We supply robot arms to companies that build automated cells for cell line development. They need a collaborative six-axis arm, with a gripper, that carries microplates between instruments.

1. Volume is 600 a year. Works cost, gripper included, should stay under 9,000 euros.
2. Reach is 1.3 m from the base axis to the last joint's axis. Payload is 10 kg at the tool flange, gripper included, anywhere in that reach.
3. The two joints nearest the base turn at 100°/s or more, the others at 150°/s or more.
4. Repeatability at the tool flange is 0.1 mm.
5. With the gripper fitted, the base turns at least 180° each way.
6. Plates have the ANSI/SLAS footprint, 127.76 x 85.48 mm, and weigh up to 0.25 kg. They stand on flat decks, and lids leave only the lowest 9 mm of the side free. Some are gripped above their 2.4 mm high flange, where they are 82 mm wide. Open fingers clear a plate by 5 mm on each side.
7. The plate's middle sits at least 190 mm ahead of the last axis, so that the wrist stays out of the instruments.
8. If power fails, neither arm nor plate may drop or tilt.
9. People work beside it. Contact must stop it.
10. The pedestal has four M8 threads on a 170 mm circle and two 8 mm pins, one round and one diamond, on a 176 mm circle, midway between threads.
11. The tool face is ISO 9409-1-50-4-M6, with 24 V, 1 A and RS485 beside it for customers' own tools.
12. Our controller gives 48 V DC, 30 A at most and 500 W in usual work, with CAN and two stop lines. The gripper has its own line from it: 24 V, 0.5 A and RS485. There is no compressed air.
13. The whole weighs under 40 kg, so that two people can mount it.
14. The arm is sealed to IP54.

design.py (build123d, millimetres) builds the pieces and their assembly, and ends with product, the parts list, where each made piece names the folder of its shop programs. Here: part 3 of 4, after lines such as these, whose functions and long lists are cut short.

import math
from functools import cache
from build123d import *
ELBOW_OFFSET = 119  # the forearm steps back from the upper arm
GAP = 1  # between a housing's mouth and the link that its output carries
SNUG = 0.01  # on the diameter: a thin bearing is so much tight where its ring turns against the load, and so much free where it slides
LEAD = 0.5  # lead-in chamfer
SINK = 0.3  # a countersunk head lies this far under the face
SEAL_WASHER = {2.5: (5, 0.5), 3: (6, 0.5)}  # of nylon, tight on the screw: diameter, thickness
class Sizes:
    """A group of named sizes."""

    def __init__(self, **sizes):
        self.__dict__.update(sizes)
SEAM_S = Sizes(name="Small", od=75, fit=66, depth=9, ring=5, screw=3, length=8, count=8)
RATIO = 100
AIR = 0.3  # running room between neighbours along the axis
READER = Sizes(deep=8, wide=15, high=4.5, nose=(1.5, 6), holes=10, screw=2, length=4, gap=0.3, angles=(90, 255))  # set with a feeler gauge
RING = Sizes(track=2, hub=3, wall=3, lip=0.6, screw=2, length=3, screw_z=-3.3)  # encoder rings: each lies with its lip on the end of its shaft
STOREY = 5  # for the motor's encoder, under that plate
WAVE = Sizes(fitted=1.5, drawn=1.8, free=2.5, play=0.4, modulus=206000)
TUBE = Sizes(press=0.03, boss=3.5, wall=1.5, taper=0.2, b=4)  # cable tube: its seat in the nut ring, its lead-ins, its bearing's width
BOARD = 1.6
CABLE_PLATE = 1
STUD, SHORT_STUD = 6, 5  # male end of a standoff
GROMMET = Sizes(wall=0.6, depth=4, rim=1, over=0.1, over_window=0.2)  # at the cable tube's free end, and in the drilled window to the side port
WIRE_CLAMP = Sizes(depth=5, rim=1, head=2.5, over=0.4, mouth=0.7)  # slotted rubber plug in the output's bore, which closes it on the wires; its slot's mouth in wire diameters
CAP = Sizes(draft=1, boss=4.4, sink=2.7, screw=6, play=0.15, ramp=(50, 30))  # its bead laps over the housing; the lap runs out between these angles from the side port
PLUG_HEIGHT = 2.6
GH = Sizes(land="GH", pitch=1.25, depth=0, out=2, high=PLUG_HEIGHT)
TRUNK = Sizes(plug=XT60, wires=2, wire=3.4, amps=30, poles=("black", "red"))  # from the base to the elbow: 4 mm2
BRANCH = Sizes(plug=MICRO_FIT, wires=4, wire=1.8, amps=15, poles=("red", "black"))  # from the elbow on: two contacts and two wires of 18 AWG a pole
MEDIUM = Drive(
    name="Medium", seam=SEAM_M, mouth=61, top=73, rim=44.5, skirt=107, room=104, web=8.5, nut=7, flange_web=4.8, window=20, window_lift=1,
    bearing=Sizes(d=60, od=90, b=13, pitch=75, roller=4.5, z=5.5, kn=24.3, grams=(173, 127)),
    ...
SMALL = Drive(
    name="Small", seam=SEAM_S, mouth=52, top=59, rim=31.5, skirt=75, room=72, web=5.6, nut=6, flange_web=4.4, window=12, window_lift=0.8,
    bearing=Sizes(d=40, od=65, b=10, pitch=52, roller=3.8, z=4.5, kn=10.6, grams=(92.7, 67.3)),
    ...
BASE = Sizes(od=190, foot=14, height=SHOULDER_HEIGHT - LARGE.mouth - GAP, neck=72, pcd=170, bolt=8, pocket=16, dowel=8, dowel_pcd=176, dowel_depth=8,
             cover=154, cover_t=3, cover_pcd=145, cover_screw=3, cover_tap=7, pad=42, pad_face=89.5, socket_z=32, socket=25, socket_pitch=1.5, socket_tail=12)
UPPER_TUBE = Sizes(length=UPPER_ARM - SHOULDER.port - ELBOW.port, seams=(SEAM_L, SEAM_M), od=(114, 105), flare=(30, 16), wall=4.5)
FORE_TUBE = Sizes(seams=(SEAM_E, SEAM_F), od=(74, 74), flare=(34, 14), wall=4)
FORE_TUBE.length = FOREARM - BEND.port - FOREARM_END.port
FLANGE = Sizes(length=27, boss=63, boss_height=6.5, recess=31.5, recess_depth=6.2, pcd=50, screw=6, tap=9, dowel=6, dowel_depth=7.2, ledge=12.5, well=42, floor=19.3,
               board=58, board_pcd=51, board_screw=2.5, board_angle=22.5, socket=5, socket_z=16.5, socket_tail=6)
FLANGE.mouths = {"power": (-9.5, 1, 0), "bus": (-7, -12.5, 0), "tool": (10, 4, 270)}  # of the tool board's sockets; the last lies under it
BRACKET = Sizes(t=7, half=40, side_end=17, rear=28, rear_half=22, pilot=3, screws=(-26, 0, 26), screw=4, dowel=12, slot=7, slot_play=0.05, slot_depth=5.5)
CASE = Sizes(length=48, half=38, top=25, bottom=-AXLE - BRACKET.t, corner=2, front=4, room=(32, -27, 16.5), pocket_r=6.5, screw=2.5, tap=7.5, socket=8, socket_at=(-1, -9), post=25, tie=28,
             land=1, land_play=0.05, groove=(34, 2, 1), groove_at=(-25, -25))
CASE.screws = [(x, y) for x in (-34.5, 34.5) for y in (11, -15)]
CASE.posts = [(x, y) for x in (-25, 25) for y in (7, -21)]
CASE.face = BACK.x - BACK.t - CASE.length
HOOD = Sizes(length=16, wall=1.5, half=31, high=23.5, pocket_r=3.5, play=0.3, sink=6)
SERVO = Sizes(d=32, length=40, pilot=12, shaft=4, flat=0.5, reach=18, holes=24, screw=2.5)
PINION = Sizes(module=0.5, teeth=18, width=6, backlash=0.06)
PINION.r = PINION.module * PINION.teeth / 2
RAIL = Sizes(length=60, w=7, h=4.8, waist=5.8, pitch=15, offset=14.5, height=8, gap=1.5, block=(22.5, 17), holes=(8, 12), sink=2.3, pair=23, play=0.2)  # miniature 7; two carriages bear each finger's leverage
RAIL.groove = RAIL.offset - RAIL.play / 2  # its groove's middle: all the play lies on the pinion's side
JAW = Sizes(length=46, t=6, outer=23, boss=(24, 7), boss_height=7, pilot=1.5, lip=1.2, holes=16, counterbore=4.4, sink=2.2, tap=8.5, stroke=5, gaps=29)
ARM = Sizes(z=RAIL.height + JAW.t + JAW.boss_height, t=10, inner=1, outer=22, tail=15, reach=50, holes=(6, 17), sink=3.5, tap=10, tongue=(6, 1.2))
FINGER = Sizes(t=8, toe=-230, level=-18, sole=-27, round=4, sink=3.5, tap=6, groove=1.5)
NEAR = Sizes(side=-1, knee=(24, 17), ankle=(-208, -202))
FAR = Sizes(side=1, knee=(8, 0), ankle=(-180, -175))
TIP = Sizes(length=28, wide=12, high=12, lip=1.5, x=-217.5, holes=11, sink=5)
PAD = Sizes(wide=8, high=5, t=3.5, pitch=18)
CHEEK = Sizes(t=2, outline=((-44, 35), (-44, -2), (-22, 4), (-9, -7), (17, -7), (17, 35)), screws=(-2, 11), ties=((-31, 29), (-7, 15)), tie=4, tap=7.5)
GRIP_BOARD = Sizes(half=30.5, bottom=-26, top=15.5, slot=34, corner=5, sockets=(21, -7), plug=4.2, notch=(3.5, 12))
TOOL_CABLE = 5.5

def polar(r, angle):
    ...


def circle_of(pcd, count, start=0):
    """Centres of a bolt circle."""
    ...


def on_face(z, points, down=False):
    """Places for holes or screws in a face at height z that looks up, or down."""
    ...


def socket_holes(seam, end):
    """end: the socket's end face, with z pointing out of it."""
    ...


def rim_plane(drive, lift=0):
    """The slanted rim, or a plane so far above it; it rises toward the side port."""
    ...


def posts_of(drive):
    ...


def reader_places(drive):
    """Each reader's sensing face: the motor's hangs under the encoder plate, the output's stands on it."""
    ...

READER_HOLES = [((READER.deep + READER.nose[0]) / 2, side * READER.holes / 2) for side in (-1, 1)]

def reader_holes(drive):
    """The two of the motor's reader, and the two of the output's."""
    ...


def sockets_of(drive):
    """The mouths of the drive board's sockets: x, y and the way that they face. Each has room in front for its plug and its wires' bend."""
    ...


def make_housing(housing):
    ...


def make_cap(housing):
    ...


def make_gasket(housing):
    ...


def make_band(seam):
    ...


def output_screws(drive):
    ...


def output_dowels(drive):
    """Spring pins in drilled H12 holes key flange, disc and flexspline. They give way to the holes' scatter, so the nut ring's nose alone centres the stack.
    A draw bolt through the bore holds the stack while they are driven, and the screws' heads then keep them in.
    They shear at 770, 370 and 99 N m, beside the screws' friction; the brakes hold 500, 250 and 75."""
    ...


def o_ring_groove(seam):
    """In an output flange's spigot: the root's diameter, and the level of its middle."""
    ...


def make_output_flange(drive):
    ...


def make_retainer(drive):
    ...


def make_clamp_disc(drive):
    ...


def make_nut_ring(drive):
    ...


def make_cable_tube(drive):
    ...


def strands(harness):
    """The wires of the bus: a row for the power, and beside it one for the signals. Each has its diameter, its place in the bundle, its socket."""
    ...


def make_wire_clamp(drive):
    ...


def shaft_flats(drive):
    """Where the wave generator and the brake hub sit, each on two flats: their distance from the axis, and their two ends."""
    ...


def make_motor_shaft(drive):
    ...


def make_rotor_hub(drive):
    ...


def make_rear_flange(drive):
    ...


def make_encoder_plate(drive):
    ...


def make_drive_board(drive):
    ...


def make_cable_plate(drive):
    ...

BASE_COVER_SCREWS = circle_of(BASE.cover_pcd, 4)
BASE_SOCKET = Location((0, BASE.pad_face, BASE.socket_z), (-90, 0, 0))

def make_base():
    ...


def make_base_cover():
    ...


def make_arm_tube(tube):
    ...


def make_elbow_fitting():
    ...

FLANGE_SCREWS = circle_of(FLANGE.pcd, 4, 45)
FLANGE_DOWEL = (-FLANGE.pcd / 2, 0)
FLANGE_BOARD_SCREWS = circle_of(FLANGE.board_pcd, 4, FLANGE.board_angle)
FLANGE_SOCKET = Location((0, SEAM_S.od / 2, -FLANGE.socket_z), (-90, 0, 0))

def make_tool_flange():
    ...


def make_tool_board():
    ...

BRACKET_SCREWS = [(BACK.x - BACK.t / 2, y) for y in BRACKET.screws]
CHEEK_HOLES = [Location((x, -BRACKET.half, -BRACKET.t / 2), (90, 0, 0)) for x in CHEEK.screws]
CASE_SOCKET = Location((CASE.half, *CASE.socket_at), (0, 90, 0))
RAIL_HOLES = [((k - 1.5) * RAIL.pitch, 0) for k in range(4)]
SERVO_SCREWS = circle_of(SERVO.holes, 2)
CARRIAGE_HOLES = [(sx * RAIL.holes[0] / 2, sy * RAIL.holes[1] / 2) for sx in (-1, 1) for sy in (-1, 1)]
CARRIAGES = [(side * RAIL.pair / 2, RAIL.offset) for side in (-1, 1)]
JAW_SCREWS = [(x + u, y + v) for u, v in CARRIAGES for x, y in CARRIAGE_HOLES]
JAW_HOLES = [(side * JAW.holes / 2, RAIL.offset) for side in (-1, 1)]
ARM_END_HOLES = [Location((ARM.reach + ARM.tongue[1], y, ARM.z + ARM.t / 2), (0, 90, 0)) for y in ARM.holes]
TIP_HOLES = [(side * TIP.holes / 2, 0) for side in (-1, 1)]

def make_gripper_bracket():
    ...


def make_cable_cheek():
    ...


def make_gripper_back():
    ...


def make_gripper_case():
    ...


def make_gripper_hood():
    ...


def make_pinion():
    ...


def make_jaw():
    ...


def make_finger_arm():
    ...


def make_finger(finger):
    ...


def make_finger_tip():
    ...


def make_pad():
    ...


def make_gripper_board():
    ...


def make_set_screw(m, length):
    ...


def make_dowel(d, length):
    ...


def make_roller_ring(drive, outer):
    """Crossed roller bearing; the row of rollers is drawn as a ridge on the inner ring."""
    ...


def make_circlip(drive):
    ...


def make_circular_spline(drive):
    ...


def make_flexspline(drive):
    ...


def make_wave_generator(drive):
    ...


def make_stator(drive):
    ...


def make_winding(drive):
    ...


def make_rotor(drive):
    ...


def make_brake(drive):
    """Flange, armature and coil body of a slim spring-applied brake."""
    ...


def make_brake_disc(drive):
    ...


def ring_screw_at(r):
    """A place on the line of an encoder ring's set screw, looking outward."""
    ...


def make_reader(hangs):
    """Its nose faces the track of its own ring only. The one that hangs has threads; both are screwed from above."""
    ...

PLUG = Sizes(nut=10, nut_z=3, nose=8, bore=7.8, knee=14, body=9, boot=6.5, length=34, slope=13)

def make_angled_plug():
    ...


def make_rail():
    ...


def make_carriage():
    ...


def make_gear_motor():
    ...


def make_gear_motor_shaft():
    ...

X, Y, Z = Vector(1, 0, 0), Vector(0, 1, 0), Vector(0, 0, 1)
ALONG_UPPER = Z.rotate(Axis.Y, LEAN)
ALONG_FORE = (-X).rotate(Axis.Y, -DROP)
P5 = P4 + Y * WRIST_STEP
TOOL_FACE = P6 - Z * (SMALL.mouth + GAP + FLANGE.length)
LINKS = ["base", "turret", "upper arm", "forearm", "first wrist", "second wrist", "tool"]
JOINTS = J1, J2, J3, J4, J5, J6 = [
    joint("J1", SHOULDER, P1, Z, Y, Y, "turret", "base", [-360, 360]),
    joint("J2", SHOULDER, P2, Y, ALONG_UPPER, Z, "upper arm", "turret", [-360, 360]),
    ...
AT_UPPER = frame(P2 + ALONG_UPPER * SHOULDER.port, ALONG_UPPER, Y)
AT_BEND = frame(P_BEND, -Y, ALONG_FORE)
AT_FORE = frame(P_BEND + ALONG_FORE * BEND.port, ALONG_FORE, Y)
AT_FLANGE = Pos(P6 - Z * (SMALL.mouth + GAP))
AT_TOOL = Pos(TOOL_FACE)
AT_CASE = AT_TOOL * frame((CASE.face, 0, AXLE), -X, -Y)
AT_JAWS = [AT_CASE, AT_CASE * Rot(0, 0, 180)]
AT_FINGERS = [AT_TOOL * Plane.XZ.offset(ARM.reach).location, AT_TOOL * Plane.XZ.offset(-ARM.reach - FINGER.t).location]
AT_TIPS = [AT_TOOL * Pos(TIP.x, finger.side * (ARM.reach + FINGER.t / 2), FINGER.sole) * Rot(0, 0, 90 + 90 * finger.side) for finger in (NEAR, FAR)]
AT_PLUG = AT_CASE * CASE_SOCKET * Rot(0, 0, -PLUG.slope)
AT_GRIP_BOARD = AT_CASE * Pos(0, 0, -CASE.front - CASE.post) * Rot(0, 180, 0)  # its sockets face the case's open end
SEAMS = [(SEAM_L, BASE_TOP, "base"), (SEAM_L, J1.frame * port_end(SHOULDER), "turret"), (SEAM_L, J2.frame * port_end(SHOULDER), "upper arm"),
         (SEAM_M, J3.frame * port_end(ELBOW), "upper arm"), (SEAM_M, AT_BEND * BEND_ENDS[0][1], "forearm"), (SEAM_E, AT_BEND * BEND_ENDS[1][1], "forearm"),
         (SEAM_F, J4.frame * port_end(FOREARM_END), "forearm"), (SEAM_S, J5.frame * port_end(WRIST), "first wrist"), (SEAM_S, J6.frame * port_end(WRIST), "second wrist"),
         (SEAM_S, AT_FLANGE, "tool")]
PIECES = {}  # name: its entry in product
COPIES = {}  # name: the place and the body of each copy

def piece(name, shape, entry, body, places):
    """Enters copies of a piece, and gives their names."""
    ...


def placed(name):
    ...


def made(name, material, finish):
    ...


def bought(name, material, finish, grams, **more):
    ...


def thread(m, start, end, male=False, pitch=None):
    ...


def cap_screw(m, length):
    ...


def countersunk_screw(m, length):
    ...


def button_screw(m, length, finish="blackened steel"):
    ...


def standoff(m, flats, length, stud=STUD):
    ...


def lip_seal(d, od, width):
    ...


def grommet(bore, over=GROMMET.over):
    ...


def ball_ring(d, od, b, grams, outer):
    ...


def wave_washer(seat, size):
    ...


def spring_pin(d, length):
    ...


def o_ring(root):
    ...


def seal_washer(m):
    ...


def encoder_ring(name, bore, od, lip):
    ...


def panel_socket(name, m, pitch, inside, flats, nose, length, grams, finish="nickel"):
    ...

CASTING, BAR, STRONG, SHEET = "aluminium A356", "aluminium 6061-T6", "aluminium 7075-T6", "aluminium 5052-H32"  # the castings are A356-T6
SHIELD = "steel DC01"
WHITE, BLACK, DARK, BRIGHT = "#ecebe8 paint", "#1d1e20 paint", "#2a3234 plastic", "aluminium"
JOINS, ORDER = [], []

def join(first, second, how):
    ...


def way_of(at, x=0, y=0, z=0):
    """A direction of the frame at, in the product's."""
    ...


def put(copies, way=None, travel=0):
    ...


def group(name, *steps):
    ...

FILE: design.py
def build_joint(j):
    """Enters the pieces of one joint, with its joins and its order of assembly. It stays open until the arm is wired."""
    d, h = j.drive, j.housing
    gear, motor, shaft, bearing, posts = d.gear, d.motor, d.shaft, d.bearing, d.posts

    def part(role, shape, entry, side, places=(Location(),), owner=d):
        name = f"{owner.name} {role}"
        at = j.output if side == "output" else j.frame
        return piece(name, shape, made(name, *entry) if isinstance(entry, tuple) else entry, j.link[side], [at * place for place in places])

    def level(z):
        return [Pos(0, 0, z)]

    reducer = f"strain wave reducer, high-torque hollow cup set {gear.size}, {RATIO} to 1, {gear.rated} N m, average {gear.average} N m, peak {gear.peak} N m"
    servo = f"frameless torque motor {motor.od} x {motor.stack}, bore {motor.bore}, 48 V, {motor.watts} W, {motor.torque} N m at {motor.rpm} rpm, peak {motor.peak} N m at {motor.amps} A, with thermistor"
    rollers = f"crossed roller bearing {bearing.d} x {bearing.od} x {bearing.b}, split outer ring, {bearing.kn} kN"
    holder = f"spring-applied brake {d.brake.torque} N m, 48 V, 6 W, slim, bore {shaft.tail}, {d.brake.od} x {d.brake.length}"
    fast = f"magnetic encoder ring and reader {d.rings[0]}, hub bore {shaft.tail}, absolute 17 bit, 5 V"  # the drive knows the rotor's angle before the brake opens
    slow = f"magnetic encoder ring and reader {d.rings[1]}, hub bore {d.tube.od}, absolute 19 bit, 5 V"
    balls, steady = (shaft.d, shaft.od, shaft.b, shaft.grams), (d.tube.od, d.tube.bearing, TUBE.b, d.tube.grams)

    housing = part("housing", make_housing(h), (CASTING, WHITE), "housing", owner=h)
    shaft_seal = part("shaft seal", *lip_seal(shaft.land, *shaft.seal), "housing", on_face(d.z_front - AIR, [(0, 0)], down=True))
    seats = level(d.z_front) + level(d.z_back)
    outer = part("shaft bearing outer ring", *ball_ring(*balls, True), "housing", seats)
    inner = part("shaft bearing inner ring", *ball_ring(*balls, False), "rotor", seats)
    spring = part("wave washer", *wave_washer(shaft.od, d.wave), "housing", level(d.z_brake - (WAVE.fitted + WAVE.drawn) / 2))
    tube_seal = part("tube seal", *lip_seal(d.tube.od, *d.tube.seal), "rotor", on_face(d.z_shaft + d.tube.seal[1] + AIR, [(0, 0)], down=True))
    tube_outer = part("tube bearing outer ring", *ball_ring(*steady, True), "rotor", level(d.z_tail - TUBE.b))
    tube_inner = part("tube bearing inner ring", *ball_ring(*steady, False), "output", level(d.z_tail - TUBE.b))
    stator = part("stator", make_stator(d), bought(servo, "laminated silicon steel", "steel", motor.grams[0]), "housing", level(d.z_stack))
    windings = part("stator winding", make_winding(d), bought(servo, "copper, potted", "copper", motor.grams[1]), "housing", level(d.z_stack))
    rotor = part("rotor", make_rotor(d), bought(servo, "steel ring with neodymium magnets", "nickel", motor.grams[2]), "rotor", level(d.z_stack))
    spindle = part("motor shaft", make_motor_shaft(d), ("stainless steel 420", "stainless steel"), "rotor")
    hub = part("rotor hub", make_rotor_hub(d), (BAR, BRIGHT), "rotor")
    rear = part("rear flange", make_rear_flange(d), (BAR, BRIGHT), "housing")
    rear_screws = part("rear flange screw", *cap_screw(d.rear.screw, d.rear.length), "housing", on_face(d.z_brake, circle_of(d.rear.pcd, 4, 45)))
    generator = part("wave generator", make_wave_generator(d), bought(reducer, "bearing steel", "bright steel", gear.grams[2]), "rotor", level(d.z_spline))
    clip = part("circlip", make_circlip(d), bought(f"shaft circlip DIN 471 {shaft.nose} x {shaft.clip}", "spring steel", "blackened steel", round(0.004 * shaft.nose ** 2, 1), flexible=True),
                "rotor", level(d.z_spline - shaft.clip - 0.05))
    spline = part("circular spline", make_circular_spline(d), bought(reducer, "cast iron", "grey steel", gear.grams[0]), "housing", level(d.z_spline))
    spline_screws = part("spline screw", *cap_screw(gear.screw, gear.length), "housing", on_face(d.z_spline, circle_of(gear.pcd, gear.count), down=True))
    cup = part("flexspline", make_flexspline(d), bought(reducer, "alloy steel", "bright steel", gear.grams[1]), "output", level(d.z_spline))
    nut = part("nut ring", make_nut_ring(d), ("steel C45", "blackened steel"), "output")
    slots_out = [Pos(x, y, (d.z_floor + d.z_nut - d.dowel.length) / 2) * Rot(0, 0, math.degrees(math.atan2(y, x))) for x, y in output_dowels(d)]
    dowels = part("output dowel", *spring_pin(d.dowel.d, d.dowel.length), "output", slots_out)
    tube = part("cable tube", make_cable_tube(d), ("stainless steel 420", "stainless steel"), "output")
    disc = part("clamp disc", make_clamp_disc(d), (STRONG, BRIGHT), "output")
    race = part("output bearing outer ring", make_roller_ring(d, True), bought(rollers, "bearing steel", "ground steel", bearing.grams[0]), "housing", level(bearing.z))
    cone = part("output bearing inner ring", make_roller_ring(d, False), bought(rollers, "bearing steel", "ground steel", bearing.grams[1]), "output", level(bearing.z))
    retainer = part("bearing retainer", make_retainer(d), (STRONG, BRIGHT), "housing")
    output_seal = part("output seal", *lip_seal(d.retainer.land, *d.retainer.seal), "housing", level(bearing.z - AIR - d.retainer.seal[1]))
    retainer_screws = part("retainer screw", *cap_screw(d.retainer.screw, d.retainer.length), "housing", on_face(d.z_heads, circle_of(d.retainer.pcd, d.retainer.count), down=True))
    flange = part("output flange", make_output_flange(d), (STRONG, "grey anodised aluminium"), "output")
    root, z_groove = o_ring_groove(d.seam)
    seam_seal = part("O-ring", *o_ring(root), "output", level(z_groove))
    flange_screws = part("output screw", *cap_screw(gear.out_screw, gear.out_length), "output", on_face(d.z_floor, output_screws(d), down=True))
    brake = part("brake", make_brake(d), bought(holder, "mild steel S235", "zinc steel", d.brake.grams[0]), "housing", level(d.z_brake))
    lining = part("brake disc", make_brake_disc(d), bought(holder, "steel hub, disc with linings", "black linings", d.brake.grams[1]), "rotor", level(d.z_brake))
    plate = part("encoder plate", make_encoder_plate(d), (SHIELD, "zinc steel"), "housing", level(d.z_plate))
    brake_screws = part("brake screw", *cap_screw(d.brake.screw, d.brake.bolt), "housing", on_face(d.z_coil, circle_of(d.brake.pcd, 3)))
    at_fast, at_slow = Pos(0, 0, d.z_ring) * Rot(0, 0, 180), Pos(0, 0, d.z_absolute)
    fast_ring = part("motor encoder ring", *encoder_ring(fast, shaft.tail, d.rings[0], d.tube.bearing - 3 * RING.lip), "rotor", [at_fast])
    slow_ring = part("output encoder ring", *encoder_ring(slow, d.tube.od, d.rings[1], d.tube.bore + GROMMET.over), "output", [at_slow])
    grub = make_set_screw(RING.screw, RING.length), {"bought": f"ISO4026 M{RING.screw}x{RING.length}", "finish": "blackened steel"}
    fast_screw = part("ring screw", *grub, "rotor", [at_fast * ring_screw_at(shaft_flats(d)[1][0] + RING.length)])
    slow_screw = part("ring screw", *grub, "output", [at_slow * ring_screw_at((d.tube.od - SNUG) / 2 + RING.length)])
    bush = part("grommet", *grommet(d.tube.bore), "output", level(d.z_absolute))
    anchor = part("wire clamp", make_wire_clamp(d), ("rubber NBR", "black rubber"), "output", level(d.z_floor + LEAD))
    window = part("window grommet", *grommet(d.window, GROMMET.over_window), "housing", [Location((h.od / 2, 0, d.z_window), (0, 90, 0))])
    inserts, (above, within) = [thread(READER.screw, (x, y, 0), (x, y, -READER.high)) for x, y in READER_HOLES], reader_holes(d)
    fast_reader = part("motor encoder reader", make_reader(True), bought(fast, "PPS", "black plastic", 2, threads=inserts), "housing", reader_places(d)[:1])
    slow_reader = part("output encoder reader", make_reader(False), bought(slow, "PPS", "black plastic", 2), "housing", reader_places(d)[1:])
    reader_screws = part("reader screw", *cap_screw(READER.screw, READER.length), "housing", on_face(d.z_reader, above) + on_face(d.z_plate + READER.length, within))

    def post(role, z, length, stud):
        return part(f"{role} standoff", *standoff(posts.screw, posts.flats, length, stud), "housing", on_face(z, posts_of(d)))

    lower = post("lower", d.z_brake, d.brake.length + STOREY, min(STUD, int(d.rear.t)))
    middle = post("middle", d.z_reader, posts.middle, STUD)
    board = part("drive board", make_drive_board(d), ("FR4", "green"), "housing", level(d.z_board))
    upper = post("upper", d.z_board + BOARD, posts.upper, SHORT_STUD)
    keeper = part("cable plate", make_cable_plate(d), (SHEET, BRIGHT), "housing", level(d.z_cable_plate))
    top = post("top", d.z_cable_plate + CABLE_PLATE, posts.top, SHORT_STUD) if posts.top else []
    gasket = part("gasket", make_gasket(h), ("foam", "black rubber"), "housing", [rim_plane(d).location], owner=h)
    cap = part("cap", make_cap(h), ("PC-ABS", DARK), "housing", owner=h)
    washers = part("sealing washer", *seal_washer(posts.screw), "housing", on_face(d.z_top - CAP.sink, posts_of(d)))
    cap_screws = part("cap screw", *button_screw(posts.screw, CAP.screw), "housing", on_face(d.z_top - CAP.sink + SEAL_WASHER[posts.screw][1], posts_of(d)))

    for first, second in ((shaft_seal, housing), (inner, spindle), (inner[1:], spindle), (hub, spindle), (tube_seal, spindle), (tube_outer, spindle), (output_seal, retainer),
                          (tube, nut), (bush, tube), (anchor, nut), (window, housing), *[([dowel], other) for dowel in dowels for other in (flange, disc, cup)]):
        join(first, second, "press")
    for first, second in ((stator, housing), (outer, housing), (rotor, hub), (gasket, housing)):
        join(first, second, "glue")

    # While the motor shaft stands on the anvil, its bearings are pressed on by their inner rings, and the cable tube's bearing is pressed in by its outer ring; the tube later slides through it.
    # The two splines are meshed on the bench, and the wave generator enters them last.
    # The cable tube's free end turns the nut ring to its screws. Each joint gets its length of the bus with the wire clamp
    up, down, far = way_of(j.frame, z=1), way_of(j.frame, z=-1), d.z_top + 30
    ORDER.extend([
        group(f"{j.name} rotor", put(spindle), *[put(copies, down, far) for copies in (hub, rotor, outer[:1] + inner[:1], tube_seal)],
              *[put(copies, up, far) for copies in (outer[1:] + inner[1:], tube_outer + tube_inner)]),
        group(f"{j.name} gear", put(nut), put(tube, up, 20), put(cup, down, far), put(spline, up, far)),
        group(f"{j.name} retainer", put(retainer), put(output_seal, up, 20)),
        group(f"{j.name} encoder plate", put(plate), put(fast_reader, down, 20), put(reader_screws[:2], up, 20)),
        group(j.name, put(housing), put(window, way_of(j.frame, x=1), h.port),
              *[put(copies, up, far) for copies in (shaft_seal, stator + windings, [f"@{j.name} rotor"], rear, rear_screws)],
              *[put(copies, down, far) for copies in (generator, clip, [f"@{j.name} gear"], spline_screws, disc, race + cone, [f"@{j.name} retainer"], retainer_screws,
                                                      flange, dowels, flange_screws, anchor)],
              {"put": seam_seal, "in_place": "opened"},
              *[put(copies, up, far / 2) for copies in (spring, brake + lining, brake_screws, fast_ring)],
              put(fast_screw, way_of(j.frame * at_fast, x=1), RING.length + 1),
              *[put(copies, up, far / 2) for copies in (lower, [f"@{j.name} encoder plate"], slow_ring)],
              put(slow_screw, way_of(j.output * at_slow, x=1), RING.length + 1),
              *[put(copies, up, far / 2) for copies in (bush, slow_reader, reader_screws[2:], middle, board, upper)])])
    j.closing = [put(copies, up, d.top / 2) for copies in (keeper, top, gasket, cap, washers, cap_screws) if copies]
    j.stator, j.rotor, j.generator, j.cup = stator[0], rotor[0], generator[0], cup[0]


def close_seam(k):
    """Screws and band of a seam; gives their steps."""
    seam, end, link = SEAMS[k]
    holes = socket_holes(seam, end)
    screws = piece(f"{seam.name} seam screw", *countersunk_screw(seam.screw, seam.length), link, [at * Pos(0, 0, -SINK) for at in holes])
    band = piece(f"{seam.name} band", make_band(seam), made(f"{seam.name} band", "rubber NBR", "black rubber"), link, [end])
    return [*[put([screw], way_of(at, z=1), seam.length + 4) for screw, at in zip(screws, holes)], {"put": band, "in_place": "opened"}]  # stretched over the link


def own(name, shape, material, finish, body, *places):
    return piece(name, shape, made(name, material, finish), body, places)


def build_gripper():
    """Enters the gripper's pieces and builds it aside."""
    front, rear, under, near = way_of(AT_CASE, z=1), way_of(AT_CASE, z=-1), list(-Z), list(-Y)

    def on_case(places):
        return [AT_CASE * place for place in places]

    case = own("Gripper case", make_gripper_case(), BAR, "#62686c paint", "tool", AT_CASE)
    servo = "planetary gear motor 32 x 40, 24 V, 0.2 N m at 85 rpm, peak 0.4 N m at 0.4 A, with encoder and holding brake"
    motor = piece("Gripper motor", make_gear_motor(), bought(servo, "steel", "steel", 125, threads=[thread(SERVO.screw, (x, y, 0), (x, y, -5)) for x, y in SERVO_SCREWS]), "tool",
                  on_case([Pos(0, 0, -CASE.front)]))
    axle = piece("Gripper motor shaft", make_gear_motor_shaft(), bought(servo, "steel", "bright steel", 3), "pinion", on_case([Pos(0, 0, -CASE.front) * Rot(0, 0, 90)]))
    motor_screws = piece("Gripper motor screw", *button_screw(SERVO.screw, 8), "tool", on_case(on_face(0, SERVO_SCREWS)))
    pinion = own("Pinion", make_pinion(), "brass C360", "brass", "pinion", AT_CASE * Pos(0, 0, RAIL.height) * Rot(0, 0, 90))
    guide = f"profile rail with two carriages, miniature 7, {RAIL.length} long, 0.98 kN each"
    rails = piece("Rail", make_rail(), bought(guide, "bearing steel", "ground steel", 13), "tool", [at * Pos(0, RAIL.offset) for at in AT_JAWS])
    socket = piece("Gripper socket", *panel_socket("screw-in socket 8 mm, snap-in, 4 poles, 30 V, 3 A", CASE.socket, 1, CASE.half - CASE.room[0], 10, PLUG.nose, PLUG.nose, 6, "brass"),
                   "tool", on_case([CASE_SOCKET]))
    plug = piece("Gripper plug", make_angled_plug(), bought("angled plug 8 mm, snap-in, 4 poles, with moulded lead", "TPU", "black plastic", 9), "tool", [AT_PLUG])
    posts = piece("Gripper standoff", *standoff(CASE.screw, 5, CASE.post, CASE.front), "tool", on_case(on_face(-CASE.front, CASE.posts, down=True)))
    board = own("Gripper board", make_gripper_board(), "FR4", "green", "tool", AT_GRIP_BOARD)
    board_screws = piece("Gripper board screw", *button_screw(CASE.screw, 6), "tool", [AT_GRIP_BOARD * at for at in on_face(BOARD, CASE.posts)])
    hood = own("Gripper hood", make_gripper_hood(), BAR, BLACK, "tool", AT_CASE)
    hood_screws = piece("Hood screw", *cap_screw(CASE.screw, 16), "tool", on_case(on_face(HOOD.length - HOOD.sink, CASE.screws)))
    back = own("Gripper back", make_gripper_back(), BAR, BLACK, "tool", AT_CASE)
    back_screws = piece("Back screw", *cap_screw(CASE.screw, 12), "tool", on_case(on_face(-CASE.length - HOOD.sink, CASE.screws, down=True)))
    bracket = own("Gripper bracket", make_gripper_bracket(), BAR, BLACK, "tool", AT_TOOL)
    bracket_screws = piece("Bracket screw", *countersunk_screw(BRACKET.screw, 16), "tool", [AT_TOOL * at for at in on_face(SINK - BRACKET.t, BRACKET_SCREWS, down=True)])
    cheek = own("Cable cheek", make_cable_cheek(), SHEET, BLACK, "tool", AT_TOOL * Plane.XZ.offset(BRACKET.half).location)
    cheek_screws = piece("Cheek screw", *button_screw(3, 8), "tool", [AT_TOOL * at * Pos(0, 0, CHEEK.t) for at in CHEEK_HOLES])
    join(pinion, axle, "glue")  # the flat carries the torque; retaining compound holds it along the shaft
    join(plug, socket, "press")  # it snaps on; the catch inside the bought plug isn't drawn

    guides, inside, outside = [], [], []
    for finger, name, at, at_finger, at_tip, rail in zip((NEAR, FAR), ("Near", "Far"), AT_JAWS, AT_FINGERS, AT_TIPS, rails):
        body, out = f"{name.lower()} jaw", way_of(at, x=1)
        holes = [thread(2, (x, y, RAIL.height), (x, y, RAIL.height - 2.8)) for x, y in CARRIAGE_HOLES]
        carriage = piece("Carriage", make_carriage(), bought(guide, "bearing steel", "ground steel", 10, threads=holes), body, [at * Pos(x, y) for x, y in CARRIAGES])
        jaw = own("Jaw", make_jaw(), "stainless steel 303", "stainless steel", body, at * Pos(0, 0, RAIL.height))
        jaw_screws = piece("Jaw screw", *cap_screw(2, 6), body, [at * place for place in on_face(RAIL.height + JAW.t - JAW.sink, JAW_SCREWS)])
        arm = own("Finger arm", make_finger_arm(), BAR, BRIGHT, body, at)
        arm_screws = piece("Finger screw", *cap_screw(3, 12), body, [at * place for place in on_face(ARM.z + ARM.t - ARM.sink, JAW_HOLES)])
        blade = own(f"{name} finger", make_finger(finger), BAR, BRIGHT, body, at_finger)
        blade_screws = piece("Finger screw", *cap_screw(3, 12), body, [at * place * Pos(0, 0, FINGER.t - FINGER.sink - ARM.tongue[1]) for place in ARM_END_HOLES])
        tip = own("Finger tip", make_finger_tip(), BAR, BRIGHT, body, at_tip)
        tip_screws = piece("Finger screw", *cap_screw(3, 12), body, [at_tip * place for place in on_face(TIP.sink - TIP.high, TIP_HOLES, down=True)])
        pads = own("Pad", make_pad(), "rubber NBR", "grey rubber", body, *[at_tip * Location((x * PAD.pitch / 2, TIP.wide / 2, PAD.high / 2 - TIP.high), (-90, 0, 0)) for x in (-1, 1)])
        JOINS.extend([pad, tip[0], "glue"] for pad in pads)
        rail_screws = piece("Rail screw", *cap_screw(2, 6), "tool", [at * Pos(x, RAIL.offset, RAIL.h - RAIL.sink) for x, _ in RAIL_HOLES])
        guides += [put([rail], front, 30), put(rail_screws, front, 30), *[put([block], out, RAIL.length + 10) for block in carriage]]  # the carriages slide on from their keepers
        inside += [put(jaw, front, 30), put(jaw_screws, front, 30)]
        outside += [put(arm, front, 30), put(arm_screws, front, 30), put(blade, out, 30), put(blade_screws, out, 30), put(tip, under, 30), put(tip_screws, under, 30),
                    put(pads, way_of(at, x=-1), 20)]
    ORDER.append(group(
        "gripper", put(case), put(motor + axle, rear, 70), put(motor_screws, front, 30), *guides, put(pinion, front, 30),
        *inside, put(hood, front, 40), put(hood_screws, front, 30), put(socket, near, 20), put(posts, rear, 60), put(board, rear, 40), put(board_screws, rear, 40),
        put(back, rear, 30), put(back_screws, rear, 30), put(bracket, under, 30), put(bracket_screws, under, 30), put(cheek, near, 20),
        put(cheek_screws, near, 20), *outside, put(plug, near, 20)))


def build_robot():
    """Builds the joints and the gripper aside, then the arm from the base outward."""
    for j in JOINTS:
        build_joint(j)
    build_gripper()
    up, down = list(Z), list(-Z)
    base = own("Base", make_base(), CASTING, BLACK, "base", Location())
    inlet = piece("Base connector", *panel_socket("circular connector M23, power, bus and stop lines, panel, 48 V, 30 A", BASE.socket, BASE.socket_pitch, BASE.socket_tail, 30, 23, 26, 70), "base", [BASE_SOCKET])
    cover = own("Base cover", make_base_cover(), SHEET, BRIGHT, "base", Pos(0, 0, 0.5))
    cover_screws = piece("Base cover screw", *countersunk_screw(BASE.cover_screw, 8), "base", on_face(0.5 + SINK, BASE_COVER_SCREWS, down=True))
    upper = own("Upper arm", make_arm_tube(UPPER_TUBE), CASTING, WHITE, "upper arm", AT_UPPER)
    bend = own("Elbow fitting", make_elbow_fitting(), CASTING, WHITE, "forearm", AT_BEND)
    fore = own("Forearm", make_arm_tube(FORE_TUBE), CASTING, WHITE, "forearm", AT_FORE)
    flange = own("Tool flange", make_tool_flange(), STRONG, BRIGHT, "tool", AT_FLANGE)
    port = piece("Tool socket", *panel_socket("circular connector M5, 4 pins, panel, 24 V, 1 A", FLANGE.socket, 0.5, FLANGE.socket_tail, 7, 5, 7, 3), "tool", [AT_FLANGE * FLANGE_SOCKET])
    board = own("Tool board", make_tool_board(), "FR4", "green", "tool", AT_FLANGE * Pos(0, 0, -FLANGE.ledge))
    board_screws = piece("Tool board screw", *button_screw(FLANGE.board_screw, 6), "tool", [AT_FLANGE * at for at in on_face(BOARD - FLANGE.ledge, FLANGE_BOARD_SCREWS)])
    dowel = piece("Tool dowel", make_dowel(FLANGE.dowel, BRACKET.dowel), {"bought": f"ISO2338 {FLANGE.dowel}x{BRACKET.dowel}"}, "tool",
                  [AT_TOOL * Pos(*FLANGE_DOWEL, AIR - BRACKET.slot_depth)])  # m6, a drive fit in the flange's H7 hole
    tool_screws = piece("Tool screw", *countersunk_screw(FLANGE.screw, 14), "tool", [AT_TOOL * at for at in on_face(SINK - BRACKET.t, FLANGE_SCREWS, down=True)])
    ORDER.extend([group("foot", put(base), put(inlet, list(Y), 30)),
                  group("flange", put(flange), put(dowel, down, 20), put(port, list(Y), 20), put(board, up, 30), put(board_screws, up, 30)), put(["@foot"])])
    chain = [(["@J1"], Z), (["@J2"], Y), (upper, ALONG_UPPER), (["@J3"], ALONG_UPPER), (bend, -Y), (fore, ALONG_FORE), (["@J4"], ALONG_FORE), (["@J5"], Y), (["@J6"], -X),
             (["@flange"], -Z)]
    for k, (copies, way) in enumerate(chain):
        ORDER.extend([put(copies, list(way), 40), *close_seam(k)])
    # Each length of the bus is drawn through the next window as its seam is made, and plugged in at the open boards; then the joints and the base are closed
    ORDER.extend([*[step for j in JOINTS for step in j.closing], put(cover, down, 20), put(cover_screws, down, 20), put(["@gripper"], down, 70), put(tool_screws, down, 30)])


# ================================================================ cables
BEND_RATIO = 3.3  # bend radius, in cable diameters
WIRE_PLAY = 0.3  # between a motor's leads
# In each cable tube the bus lies in loose waves, between the ties on the cable plate and the wire clamp that turns with the output. A full turn takes up 1 of their 3.5 mm
# of slack in the wrist, and shears the wires' 0.05 filaments by 0.16 %. sway: in bores of the tube
SLACK = Sizes(bends=5, sway=0.25)
SIGNAL_FINISHES = ("yellow PTFE", "green PTFE", "blue PTFE", "white PTFE")
LEAD_D = Sizes(brake=1.1, encoder=1.2, thermistor=0.9, tool=2.4, gripper=1.1, tie=1.6, coupler=9.5, nut=8.5)
CLIP_SPAN = 30
CORES = ("brown PVC", "blue PVC", "white PVC", "black PVC")


def spot(body, at, x, y, z):
    return body, (at * Pos(x, y, z)).position


def cable(d, finish, points):
    return {"d": d, "finish": finish, "through": [[body, [round(v, 2) for v in p], [round(v, 4) for v in way.normalized()]] for body, p, way in points]}

def laid(d, finish, corners, thickest=0):
    """Straight runs between the corners, each corner rounded to the bend radius, which in a bundle is that of its thickest wire."""
    radius = BEND_RATIO * max(d, thickest)
    ways = [(b[1] - a[1]).normalized() for a, b in zip(corners, corners[1:])]
    points = [(*corners[0], ways[0])]
    for (body, p), before, after in zip(corners[1:], ways, ways[1:]):
        half = math.radians(before.get_angle(after)) / 2
        leg, rise = radius * math.tan(half), radius * (1 / math.cos(half) - 1)
        middle = [(body, p + (after - before).normalized() * rise, before + after)] if half > 0.5 else []
        points += [(body, p - before * leg, before), *middle, (body, p + after * leg, after)] if half > 0.15 else [(body, p, before + after)]
    points.append((*corners[-1], ways[-1]))
    return cable(d, finish, [point for point, following in zip(points, points[1:]) if (following[1] - point[1]).length > 0.3] + points[-1:])


def draped(d, finish, spots):
    """A smooth curve through the spots."""
    ways = [(b[1] - a[1]).normalized() for a, b in zip(spots, spots[1:])]
    return cable(d, finish, [(*at, before + after) for at, before, after in zip(spots, ways[:1] + ways, ways + ways[-1:])])


def at_plug(mouth, plug, side, d):
    """A wire's end in its plug, and the corner of its first bend, which begins behind the plug."""
    x, y, facing = mouth
    return [tuple((Pos(x, y) * Rot(0, 0, facing) * Pos(out, side)).position)[:2] for out in (-plug.depth, plug.out + BEND_RATIO * d)]


def plug_level(drive, plug=GH):
    return drive.z_board + BOARD + plug.high


def by_shaft(j, s):
    """Wire s from the board down the hollow shaft, and through the wire clamp."""
    d, held, turning = j.drive, j.link["housing"], j.link["output"]
    pin, _ = at_plug(sockets_of(d)[f"shaft {s.socket}"], s.plug, s.side, s.thickest)
    high, low = d.z_absolute - GROMMET.depth - s.thickest, d.z_floor + LEAD + WIRE_CLAMP.depth + s.thickest
    across = (j.frame.inverse() * j.output).x_axis.direction
    twist, waves = math.degrees(math.atan2(across.Y, across.X)), []
    for k in range(SLACK.bends):
        share = (k + 0.5) / SLACK.bends
        waves.append(spot(held if share < 0.5 else turning, j.frame * Rot(0, 0, share * twist), s.x + (-1) ** k * SLACK.sway * d.tube.bore, s.y, high + share * (low - high)))
    return [*[spot(held, j.frame, *p) for p in ((*pin, plug_level(d, s.plug)), (s.x, s.y, plug_level(d, d.harness.plug) + s.x), (s.x, s.y, high))], *waves,
            spot(turning, j.output, s.x, s.y, low)]


def by_port(j, s):
    """Wire s from the board, past its edge and through the window, to the middle of the side port."""
    d, level, turn = j.drive, plug_level(j.drive, s.plug), BEND_RATIO * s.thickest
    pin, corner = at_plug(sockets_of(d)[f"port {s.socket}"], s.plug, s.side, s.thickest)
    outside, window, middle = j.housing.od / 2 + turn + s.x, d.z_window + s.x, d.mouth + s.x
    inside = min(corner[0], outside - 2 * turn - s.thickest)
    row = d.board.power[0]
    crossing = (min(corner[0] + inside, d.room - (row.wires + 2) * row.wire) / 2 + s.y, (corner[1] - s.y) / 2, (level + window) / 2)
    return [spot(j.link["housing"], j.frame, *p) for p in ((*pin, level), (*corner, level), crossing, (inside, -s.y, window), (outside, -s.y, window), (outside, -s.y, middle),
                                                           (outside + turn + 4, -s.y, middle))]


def bus_cables():
    """From the base connector from board to board to the tool board; each length comes ready made, and is tied to the cable plates. Up to the elbow the plugs pass
    the hollow shafts and windows. From there on the signal plug goes first; the power wires follow with their crimped contacts, which then click into their housing."""
    def trunk(s):
        inlet = BASE.socket_z - BASE.height - GAP + s.x
        return ([spot("base", J1.output, x, s.y, inlet) for x in (BASE.pad_face - BASE.socket_tail, s.x)] + by_shaft(J1, s)[::-1],
                by_port(J1, s) + by_shaft(J2, s)[::-1],
                by_port(J2, s) + [spot("upper arm", AT_UPPER, 3 * s.x + s.y, 0, UPPER_TUBE.length / 2)] + by_port(J3, s)[::-1])

    def branch(s):
        last = at_plug(FLANGE.mouths[s.socket], s.plug, s.side, s.thickest)[::-1]
        return (by_shaft(J3, s) + [spot("forearm", J3.output, s.x, s.y, MEDIUM.mouth - ELBOW_OFFSET - s.x)] + by_port(J4, s)[::-1],
                by_shaft(J4, s) + by_port(J5, s)[::-1],
                by_shaft(J5, s) + by_port(J6, s)[::-1],
                by_shaft(J6, s) + [spot("tool", J6.output, s.x, s.y, SMALL.z_floor - 2 * s.thickest)] + [spot("tool", AT_FLANGE, *p, BOARD + PLUG_HEIGHT - FLANGE.ledge) for p in last])

    cables = []
    for harness, lengths in ((TRUNK, trunk), (BRANCH, branch)):
        finishes = [*[f"{colour} PTFE" for colour in harness.poles for _ in range(harness.wires // 2)], *SIGNAL_FINISHES]
        cables += [laid(s.d, finish, corners, s.thickest) for s, finish in zip(strands(harness), finishes) for corners in lengths(s)]
    return cables


def joint_leads(j):
    """Motor, its thermistor, brake and both encoders to the joint's own board."""
    d, mouths, held = j.drive, sockets_of(j.drive), j.link["housing"]
    level, edge, plug, leads = plug_level(d), (d.board.od + d.room) / 4, d.board.motor[0], []
    wires = [(d.motor.wire, finish, at_plug(mouths["motor"], plug, (k - 1) * plug.pitch, d.motor.wire)) for k, finish in enumerate(("yellow PTFE", "green PTFE", "white PTFE"))]
    wires += [(LEAD_D.thermistor, "grey PTFE", at_plug(mouths["thermistor"], GH, side * GH.pitch / 2, LEAD_D.thermistor)) for side in (-1, 1)]
    start, x = 1, d.board.flat + d.motor.wire / 2 + WIRE_PLAY
    for size, finish, (pin, corner) in sorted(wires, key=lambda wire: wire[2][0][1]):
        start += size + WIRE_PLAY
        top = d.z_board - PLUG_HEIGHT if d is SMALL and size == LEAD_D.thermistor else level  # in the wrist the thermistor's socket lies under the board
        corners = ((x, start, d.z_rear - 1), (x, start, d.z_brake), (*corner, top - 10), (*corner, top), (*pin, top))
        leads.append(laid(size, finish, [spot(held, j.frame, *p) for p in corners]))
    runs = [(name, LEAD_D.encoder, "grey PVC", 0, (od / 2 + READER.gap + READER.deep, z))
            for name, od, z in zip(("motor encoder", "output encoder"), d.rings, (d.z_plate - READER.high / 2, d.z_reader + 1))]
    runs += [("brake", LEAD_D.brake, core, side * GH.pitch, (d.brake.od / 2, d.z_coil - 3)) for core, side in zip(CORES, (-1, 1))]  # on the outer two of three poles
    for name, size, finish, side, (r, z) in runs:
        x, y, angle = mouths[name]
        corners = ((r, side, z), (edge, side, z), (edge, side, level), (math.hypot(x, y), side, level))
        leads.append(laid(size, finish, [spot(held, j.frame * Rot(0, 0, angle), *p) for p in corners]))
    return leads


def tool_leads():
    """Tool board to tool socket, with a loop in the well that lets the board be plugged in outside; the gripper's socket and motor to its board."""
    (x, y, _), loop, low = FLANGE.mouths["tool"], FLANGE.well / 3, LEAD_D.tool / 2 + LEAD - FLANGE.floor
    corners = [(x, y, -FLANGE.ledge - PLUG_HEIGHT), (x, -loop, low), (-loop, -loop, low), (-loop, 7, low), (0, 11, -FLANGE.socket_z), (0, SEAM_S.od / 2 - FLANGE.socket_tail, -FLANGE.socket_z)]
    leads = [laid(LEAD_D.tool, "grey PVC", [spot("tool", AT_FLANGE, *p) for p in corners])]
    (x, y), (height, depth), turn = GRIP_BOARD.sockets, CASE.socket_at, BEND_RATIO * LEAD_D.gripper
    board, notch = -CASE.front - CASE.post, x + 2 * turn + 0.1
    plug_top = board - BOARD - GRIP_BOARD.plug
    for k, finish in enumerate(CORES):
        pin = (k - 1.5) * GH.pitch
        runs = [(1, pin, CASE.room[0], height + pin)]
        runs += [(-1, side, math.sqrt(SERVO.d ** 2 / 4 - side ** 2), side) for side in (pin - 2 * GH.pitch, pin + 2 * GH.pitch)]  # motor and brake; encoder
        for way, side, u, v in runs:
            corners = [(u, v, depth), (notch, v, depth), (notch, y + side, board + 4), (notch, y + side, plug_top - turn - 1), (x, y + side, plug_top - turn - 1), (x, y + side, plug_top)]
            leads.append(laid(LEAD_D.gripper, finish, [spot("tool", AT_CASE, way * p[0], *p[1:]) for p in corners]))
    return leads


# The gripper's cable runs outside the arm. Round a link: radius, angle and height
ROUND_BASE = [(170, 70, 3), (130, 45, 10), (95, 8, 34), (81, -40, 46), (81, -90, 56), (92, -140, 60), (104, -192, 58), (92, -240, 61), (81, -285, 63), (79, -330, 56), (79, -375, 52),
              (79, -420, 57), (78, -465, 68), (80, -510, 72), (89, -555, 73)]
HANGING = [(-80, 90, 62), (-68, 150, 32), (-62, 200, 13), (-64, 228, 33), (-71, 233, 68), (-76, 234, 105)]
ROUND_SHOULDER = [(80, -143, 131), (78, -120, 116), (78, -101, 87), (78, -83, 53), (78, -67, 17), (78, -44, -10), (79, -16, -17)]
ALONG_UPPER_ARM = [(86, -165, -8), (69, -135, 18), (63, -126, 58), (60, -120, 95), (59, -96, 150), (58, -80, 240), (57, -76, 330), (59, -80, 420)]
ROUND_ELBOW = [(65, 300, 45), (61, 260, 18), (61, 215, -6), (60, 165, -18), (60, 125, -20), (63, 93, -18)]
ALONG_FOREARM = [(48, -72, 12), (41, -74, 48), (40, -74, 95), (41, -74, 170), (42, -74, 270), (40, -74, 380), (44, -72, 440)]
ROUND_WRIST = [(55, 62, 34), (47, 84, 6), (46, 112, -8), (46, 143, -8), (46, 178, -8), (46, 213, -4), (46, 250, 4), (46, 290, 5), (47, 330, 0), (51, 372, -4), (57, 408, -8)]
OVER_WRIST = [(-8, -24, 66), (-21, 1, 63), (-34, 31, 43), (-47, 46, 12)]
ROUND_GRIPPER = [(44, 34, 40), (41, 2, 17), (31, -33, 10), (5, -48, 8), (-25, -48, 3), (-55, -43, -11), (-69, -15, -19), (-77, 20, -21), (-84, 42, -12), (-88, 46, 14), (-89, 44, 42),
                 (-92, 26, 54), (-92, 0, 56), (-84, -29, 57), (-65, -43, 60)]
COUPLER = [(-43, -45, 63), (-5, -45, 68)]
COUPLER_NUT = [(-56, -44, 61), COUPLER[0]]
TO_PLUG = [(14, -45, 64), (25, -45, 48), (23, -48, 29), (10, -53, 17), (-11, -55, 12), (-36, -53, 10)]
CASE_TIE = [(-41, -4), (-41, 20), (-40, 45), (-31, 59), (-14, 53), (10, 50), (35, 50), (40, 44), (40, 20), (40, -4), (34, -9), (0, -9), (-35, -9), (-41, -4)]


def round_link(body, at, rows):
    return [spot(body, at, *polar(r, angle), z) for r, angle, z in rows]


def clip(body, at, r, row):
    """An adhesive clip on a tube of radius r, over the cable that passes at row."""
    (out, angle, z), foot = row, math.degrees(CLIP_SPAN / 2 / r)
    top, skin = out + (TOOL_CABLE + LEAD_D.tie) / 2, r + LEAD_D.tie / 2
    return draped(LEAD_D.tie, "white nylon", round_link(body, at, [(radius, angle + k * foot, z) for radius, k in ((skin, -1), (skin + 0.6, -0.6), (top, 0), (skin + 0.6, 0.6), (skin, 1))]))


def outside_cables():
    def on(body, at, points):
        return [spot(body, at, *p) for p in points]

    boot = on("tool", AT_PLUG, [(PLUG.length + 6, 0, PLUG.knee), (PLUG.length, 0, PLUG.knee)])
    path = [*round_link("base", Location(), ROUND_BASE), *on("turret", Location(), HANGING), *round_link("upper arm", J2.frame, ROUND_SHOULDER),
            *round_link("upper arm", AT_UPPER, ALONG_UPPER_ARM), *round_link("upper arm", J3.frame, ROUND_ELBOW), *round_link("forearm", AT_FORE, ALONG_FOREARM),
            *round_link("forearm", J4.frame, ROUND_WRIST), *on("first wrist", Pos(P5), OVER_WRIST), *on("tool", AT_TOOL, ROUND_GRIPPER + COUPLER + TO_PLUG), *boot]
    wide, slim = (od / 2 for od in UPPER_TUBE.od)
    return [draped(TOOL_CABLE, "black rubber", path), draped(LEAD_D.coupler, "black rubber", on("tool", AT_TOOL, COUPLER)), draped(LEAD_D.nut, "nickel", on("tool", AT_TOOL, COUPLER_NUT)),
            *[clip("upper arm", AT_UPPER, wide + (slim - wide) * row[2] / UPPER_TUBE.length, row) for row in ALONG_UPPER_ARM[4:7:2]],
            *[clip("forearm", AT_FORE, FORE_TUBE.od[0] / 2, ALONG_FOREARM[k]) for k in (1, 2, 5)],
            draped(LEAD_D.tie, "white nylon", on("tool", AT_TOOL, [(CASE.face + CASE.tie, y, z) for y, z in CASE_TIE]))]


def all_cables():
    return bus_cables() + [lead for j in JOINTS for lead in joint_leads(j)] + tool_leads() + outside_cables()


if __name__ == "__main__":
    build_robot()
    assembly = Compound(children=[
        *placed("Shoulder housing"),  # Shoulder housing
        *placed("Large shaft seal"),  # Large shaft seal
        *placed("Large shaft bearing outer ring"),  # Large shaft bearing outer ring
        *placed("Large shaft bearing inner ring"),  # Large shaft bearing inner ring
        *placed("Large wave washer"),  # Large wave washer
        *placed("Large tube seal"),  # Large tube seal
        *placed("Large tube bearing outer ring"),  # Large tube bearing outer ring
        *placed("Large tube bearing inner ring"),  # Large tube bearing inner ring
        *placed("Large stator"),  # Large stator
        *placed("Large stator winding"),  # Large stator winding
        *placed("Large rotor"),  # Large rotor
        *placed("Large motor shaft"),  # Large motor shaft
        *placed("Large rotor hub"),  # Large rotor hub
        *placed("Large rear flange"),  # Large rear flange
        *placed("Large rear flange screw"),  # Large rear flange screw
        *placed("Large wave generator"),  # Large wave generator
        *placed("Large circlip"),  # Large circlip
        *placed("Large circular spline"),  # Large circular spline
        *placed("Large spline screw"),  # Large spline screw
        *placed("Large flexspline"),  # Large flexspline
        *placed("Large nut ring"),  # Large nut ring
        *placed("Large output dowel"),  # Large output dowel
        *placed("Large cable tube"),  # Large cable tube
        *placed("Large clamp disc"),  # Large clamp disc
        *placed("Large output bearing outer ring"),  # Large output bearing outer ring
        *placed("Large output bearing inner ring"),  # Large output bearing inner ring
        *placed("Large bearing retainer"),  # Large bearing retainer
        *placed("Large output seal"),  # Large output seal
        *placed("Large retainer screw"),  # Large retainer screw
        *placed("Large output flange"),  # Large output flange
        *placed("Large O-ring"),  # Large O-ring
        *placed("Large output screw"),  # Large output screw
        *placed("Large brake"),  # Large brake
        *placed("Large brake disc"),  # Large brake disc
        *placed("Large encoder plate"),  # Large encoder plate
        *placed("Large brake screw"),  # Large brake screw
        *placed("Large motor encoder ring"),  # Large motor encoder ring
        *placed("Large output encoder ring"),  # Large output encoder ring
        *placed("Large ring screw"),  # Large ring screw
        *placed("Large grommet"),  # Large grommet
        *placed("Large wire clamp"),  # Large wire clamp
        *placed("Large window grommet"),  # Large window grommet
        *placed("Large motor encoder reader"),  # Large motor encoder reader
        *placed("Large output encoder reader"),  # Large output encoder reader
        *placed("Large reader screw"),  # Large reader screw
        *placed("Large lower standoff"),  # Large lower standoff
        *placed("Large middle standoff"),  # Large middle standoff
        *placed("Large drive board"),  # Large drive board
        *placed("Large upper standoff"),  # Large upper standoff
        *placed("Large cable plate"),  # Large cable plate
        *placed("Large top standoff"),  # Large top standoff
        *placed("Shoulder gasket"),  # Shoulder gasket
        *placed("Shoulder cap"),  # Shoulder cap
        *placed("Large sealing washer"),  # Large sealing washer
        *placed("Large cap screw"),  # Large cap screw
        *placed("Elbow housing"),  # Elbow housing
        *placed("Medium shaft seal"),  # Medium shaft seal
        *placed("Medium shaft bearing outer ring"),  # Medium shaft bearing outer ring
        *placed("Medium shaft bearing inner ring"),  # Medium shaft bearing inner ring
        *placed("Medium wave washer"),  # Medium wave washer
        *placed("Medium tube seal"),  # Medium tube seal
        *placed("Medium tube bearing outer ring"),  # Medium tube bearing outer ring
        *placed("Medium tube bearing inner ring"),  # Medium tube bearing inner ring
        *placed("Medium stator"),  # Medium stator
        *placed("Medium stator winding"),  # Medium stator winding
        *placed("Medium rotor"),  # Medium rotor
        *placed("Medium motor shaft"),  # Medium motor shaft
        *placed("Medium rotor hub"),  # Medium rotor hub
        *placed("Medium rear flange"),  # Medium rear flange
        *placed("Medium rear flange screw"),  # Medium rear flange screw
        *placed("Medium wave generator"),  # Medium wave generator
        *placed("Medium circlip"),  # Medium circlip
        *placed("Medium circular spline"),  # Medium circular spline
        *placed("Medium spline screw"),  # Medium spline screw
        *placed("Medium flexspline"),  # Medium flexspline
        *placed("Medium nut ring"),  # Medium nut ring
        *placed("Medium output dowel"),  # Medium output dowel
        *placed("Medium cable tube"),  # Medium cable tube
        *placed("Medium clamp disc"),  # Medium clamp disc
        *placed("Medium output bearing outer ring"),  # Medium output bearing outer ring
        *placed("Medium output bearing inner ring"),  # Medium output bearing inner ring
        *placed("Medium bearing retainer"),  # Medium bearing retainer
        *placed("Medium output seal"),  # Medium output seal
        *placed("Medium retainer screw"),  # Medium retainer screw
        *placed("Medium output flange"),  # Medium output flange
        *placed("Medium O-ring"),  # Medium O-ring
        *placed("Medium output screw"),  # Medium output screw
        *placed("Medium brake"),  # Medium brake
        *placed("Medium brake disc"),  # Medium brake disc
        *placed("Medium encoder plate"),  # Medium encoder plate
        *placed("Medium brake screw"),  # Medium brake screw
        *placed("Medium motor encoder ring"),  # Medium motor encoder ring
        *placed("Medium output encoder ring"),  # Medium output encoder ring
        *placed("Medium ring screw"),  # Medium ring screw
        *placed("Medium grommet"),  # Medium grommet
        *placed("Medium wire clamp"),  # Medium wire clamp
        *placed("Medium window grommet"),  # Medium window grommet
        *placed("Medium motor encoder reader"),  # Medium motor encoder reader
        *placed("Medium output encoder reader"),  # Medium output encoder reader
        *placed("Medium reader screw"),  # Medium reader screw
        *placed("Medium lower standoff"),  # Medium lower standoff
        *placed("Medium middle standoff"),  # Medium middle standoff
        *placed("Medium drive board"),  # Medium drive board
        *placed("Medium upper standoff"),  # Medium upper standoff
        *placed("Medium cable plate"),  # Medium cable plate
        *placed("Elbow gasket"),  # Elbow gasket
        *placed("Elbow cap"),  # Elbow cap
        *placed("Medium sealing washer"),  # Medium sealing washer
        *placed("Medium cap screw"),  # Medium cap screw
        *placed("First wrist housing"),  # First wrist housing
        *placed("Small shaft seal"),  # Small shaft seal
        *placed("Small shaft bearing outer ring"),  # Small shaft bearing outer ring
        *placed("Small shaft bearing inner ring"),  # Small shaft bearing inner ring
        *placed("Small wave washer"),  # Small wave washer
        *placed("Small tube seal"),  # Small tube seal
        *placed("Small tube bearing outer ring"),  # Small tube bearing outer ring
        *placed("Small tube bearing inner ring"),  # Small tube bearing inner ring
        *placed("Small stator"),  # Small stator
        *placed("Small stator winding"),  # Small stator winding
        *placed("Small rotor"),  # Small rotor
        *placed("Small motor shaft"),  # Small motor shaft
        *placed("Small rotor hub"),  # Small rotor hub
        *placed("Small rear flange"),  # Small rear flange
        *placed("Small rear flange screw"),  # Small rear flange screw
        *placed("Small wave generator"),  # Small wave generator
        *placed("Small circlip"),  # Small circlip
        *placed("Small circular spline"),  # Small circular spline
        *placed("Small spline screw"),  # Small spline screw
        *placed("Small flexspline"),  # Small flexspline
        *placed("Small nut ring"),  # Small nut ring
        *placed("Small output dowel"),  # Small output dowel
        *placed("Small cable tube"),  # Small cable tube
        *placed("Small clamp disc"),  # Small clamp disc
        *placed("Small output bearing outer ring"),  # Small output bearing outer ring
        *placed("Small output bearing inner ring"),  # Small output bearing inner ring
        *placed("Small bearing retainer"),  # Small bearing retainer
        *placed("Small output seal"),  # Small output seal
        *placed("Small retainer screw"),  # Small retainer screw
        *placed("Small output flange"),  # Small output flange
        *placed("Small O-ring"),  # Small O-ring
        *placed("Small output screw"),  # Small output screw
        *placed("Small brake"),  # Small brake
        *placed("Small brake disc"),  # Small brake disc
        *placed("Small encoder plate"),  # Small encoder plate
        *placed("Small brake screw"),  # Small brake screw
        *placed("Small motor encoder ring"),  # Small motor encoder ring
        *placed("Small output encoder ring"),  # Small output encoder ring
        *placed("Small ring screw"),  # Small ring screw
        *placed("Small grommet"),  # Small grommet
        *placed("Small wire clamp"),  # Small wire clamp
        *placed("Small window grommet"),  # Small window grommet
        *placed("Small motor encoder reader"),  # Small motor encoder reader
        *placed("Small output encoder reader"),  # Small output encoder reader
        *placed("Small reader screw"),  # Small reader screw
        *placed("Small lower standoff"),  # Small lower standoff
        *placed("Small middle standoff"),  # Small middle standoff
        *placed("Small drive board"),  # Small drive board
        *placed("Small upper standoff"),  # Small upper standoff
        *placed("Small cable plate"),  # Small cable plate
        *placed("First wrist gasket"),  # First wrist gasket
        *placed("First wrist cap"),  # First wrist cap
        *placed("Small sealing washer"),  # Small sealing washer
        *placed("Small cap screw"),  # Small cap screw
        *placed("Wrist housing"),  # Wrist housing
        *placed("Wrist gasket"),  # Wrist gasket
        *placed("Wrist cap"),  # Wrist cap
        *placed("Gripper case"),  # Gripper case
        *placed("Gripper motor"),  # Gripper motor
        *placed("Gripper motor shaft"),  # Gripper motor shaft
        *placed("Gripper motor screw"),  # Gripper motor screw
        *placed("Pinion"),  # Pinion
        *placed("Rail"),  # Rail
        *placed("Gripper socket"),  # Gripper socket
        *placed("Gripper plug"),  # Gripper plug
        *placed("Gripper standoff"),  # Gripper standoff
        *placed("Gripper board"),  # Gripper board
        *placed("Gripper board screw"),  # Gripper board screw
        *placed("Gripper hood"),  # Gripper hood
        *placed("Hood screw"),  # Hood screw
        *placed("Gripper back"),  # Gripper back
        *placed("Back screw"),  # Back screw
        *placed("Gripper bracket"),  # Gripper bracket
        *placed("Bracket screw"),  # Bracket screw
        *placed("Tool dowel"),  # Tool dowel
        *placed("Cable cheek"),  # Cable cheek
        *placed("Cheek screw"),  # Cheek screw
        *placed("Carriage"),  # Carriage
        *placed("Jaw"),  # Jaw
        *placed("Jaw screw"),  # Jaw screw
        *placed("Finger arm"),  # Finger arm
        *placed("Finger screw"),  # Finger screw
        *placed("Near finger"),  # Near finger
        *placed("Finger tip"),  # Finger tip
        *placed("Pad"),  # Pad
        *placed("Rail screw"),  # Rail screw
        *placed("Far finger"),  # Far finger
        *placed("Base"),  # Base
        *placed("Base connector"),  # Base connector
        *placed("Base cover"),  # Base cover
        *placed("Base cover screw"),  # Base cover screw
        *placed("Upper arm"),  # Upper arm
        *placed("Elbow fitting"),  # Elbow fitting
        *placed("Forearm"),  # Forearm
        *placed("Tool flange"),  # Tool flange
        *placed("Tool socket"),  # Tool socket
        *placed("Tool board"),  # Tool board
        *placed("Tool board screw"),  # Tool board screw
        *placed("Tool screw"),  # Tool screw
        *placed("Large seam screw"),  # Large seam screw
        *placed("Large band"),  # Large band
        *placed("Medium seam screw"),  # Medium seam screw
        *placed("Medium band"),  # Medium band
        *placed("Elbow seam screw"),  # Elbow seam screw
        *placed("Elbow band"),  # Elbow band
        *placed("Forearm seam screw"),  # Forearm seam screw
        *placed("Forearm band"),  # Forearm band
        *placed("Small seam screw"),  # Small seam screw
        *placed("Small band"),  # Small band
    ])

    bodies = {link: [] for link in LINKS}
    for name, copies in COPIES.items():
        for k, (_, body) in enumerate(copies):
            bodies.setdefault(body, []).append(f"{name}-{k + 1}")
    jaw_ratio = math.radians(PINION.r)  # mm a degree
    grip_turn = round(JAW.stroke / jaw_ratio, 1)
    axle = list(AT_CASE.position)
    plate_centre = TOOL_FACE + Vector(TIP.x, 0, FINGER.sole - TIP.high + PAD.high / 2)

    product = {
        "name": "Six-axis collaborative arm with microplate gripper",
        "yearly": 600,
        "pieces": PIECES,
        "bodies": bodies,
        "joins": JOINS,
        "joints": [
            *[{"name": j.name, "type": "hinge", "on": LINKS[k], "moves": LINKS[k + 1], "at": list(j.at), "axis": list(j.axis), "range": j.travel} for k, j in enumerate(JOINTS)],
            *[{"name": j.link["rotor"], "type": "hinge", "on": j.link["housing"], "moves": j.link["rotor"], "at": list(j.at), "axis": list(j.axis)} for j in JOINTS],
            {"name": "grip", "type": "hinge", "on": "tool", "moves": "pinion", "at": axle, "axis": [1, 0, 0], "range": [-grip_turn, grip_turn]},
            {"name": "near jaw", "type": "slide", "on": "tool", "moves": "near jaw", "at": axle, "axis": [0, -1, 0], "range": [-JAW.stroke, JAW.stroke]},
            {"name": "far jaw", "type": "slide", "on": "tool", "moves": "far jaw", "at": axle, "axis": [0, 1, 0], "range": [-JAW.stroke, JAW.stroke]}],
        "stops": [{"joint": name, "at": end * JAW.stroke, "between": [jaw, "Gripper hood-1"]} for name, jaw in (("near jaw", "Jaw-1"), ("far jaw", "Jaw-2")) for end in (-1, 1)],
        # The flexspline turns against the motor; in J1 and J2 it stands still and the housing turns.
        "couples": [
            *[{"follows": j.link["rotor"], "drive": j.name, "ratio": RATIO if j in (J1, J2) else -RATIO, "between": [j.generator, j.cup], "unit": True} for j in JOINTS],
            {"follows": "near jaw", "drive": "grip", "ratio": jaw_ratio, "between": ["Jaw-1", "Pinion-1"]},
            {"follows": "far jaw", "drive": "grip", "ratio": jaw_ratio, "between": ["Jaw-2", "Pinion-1"]}],
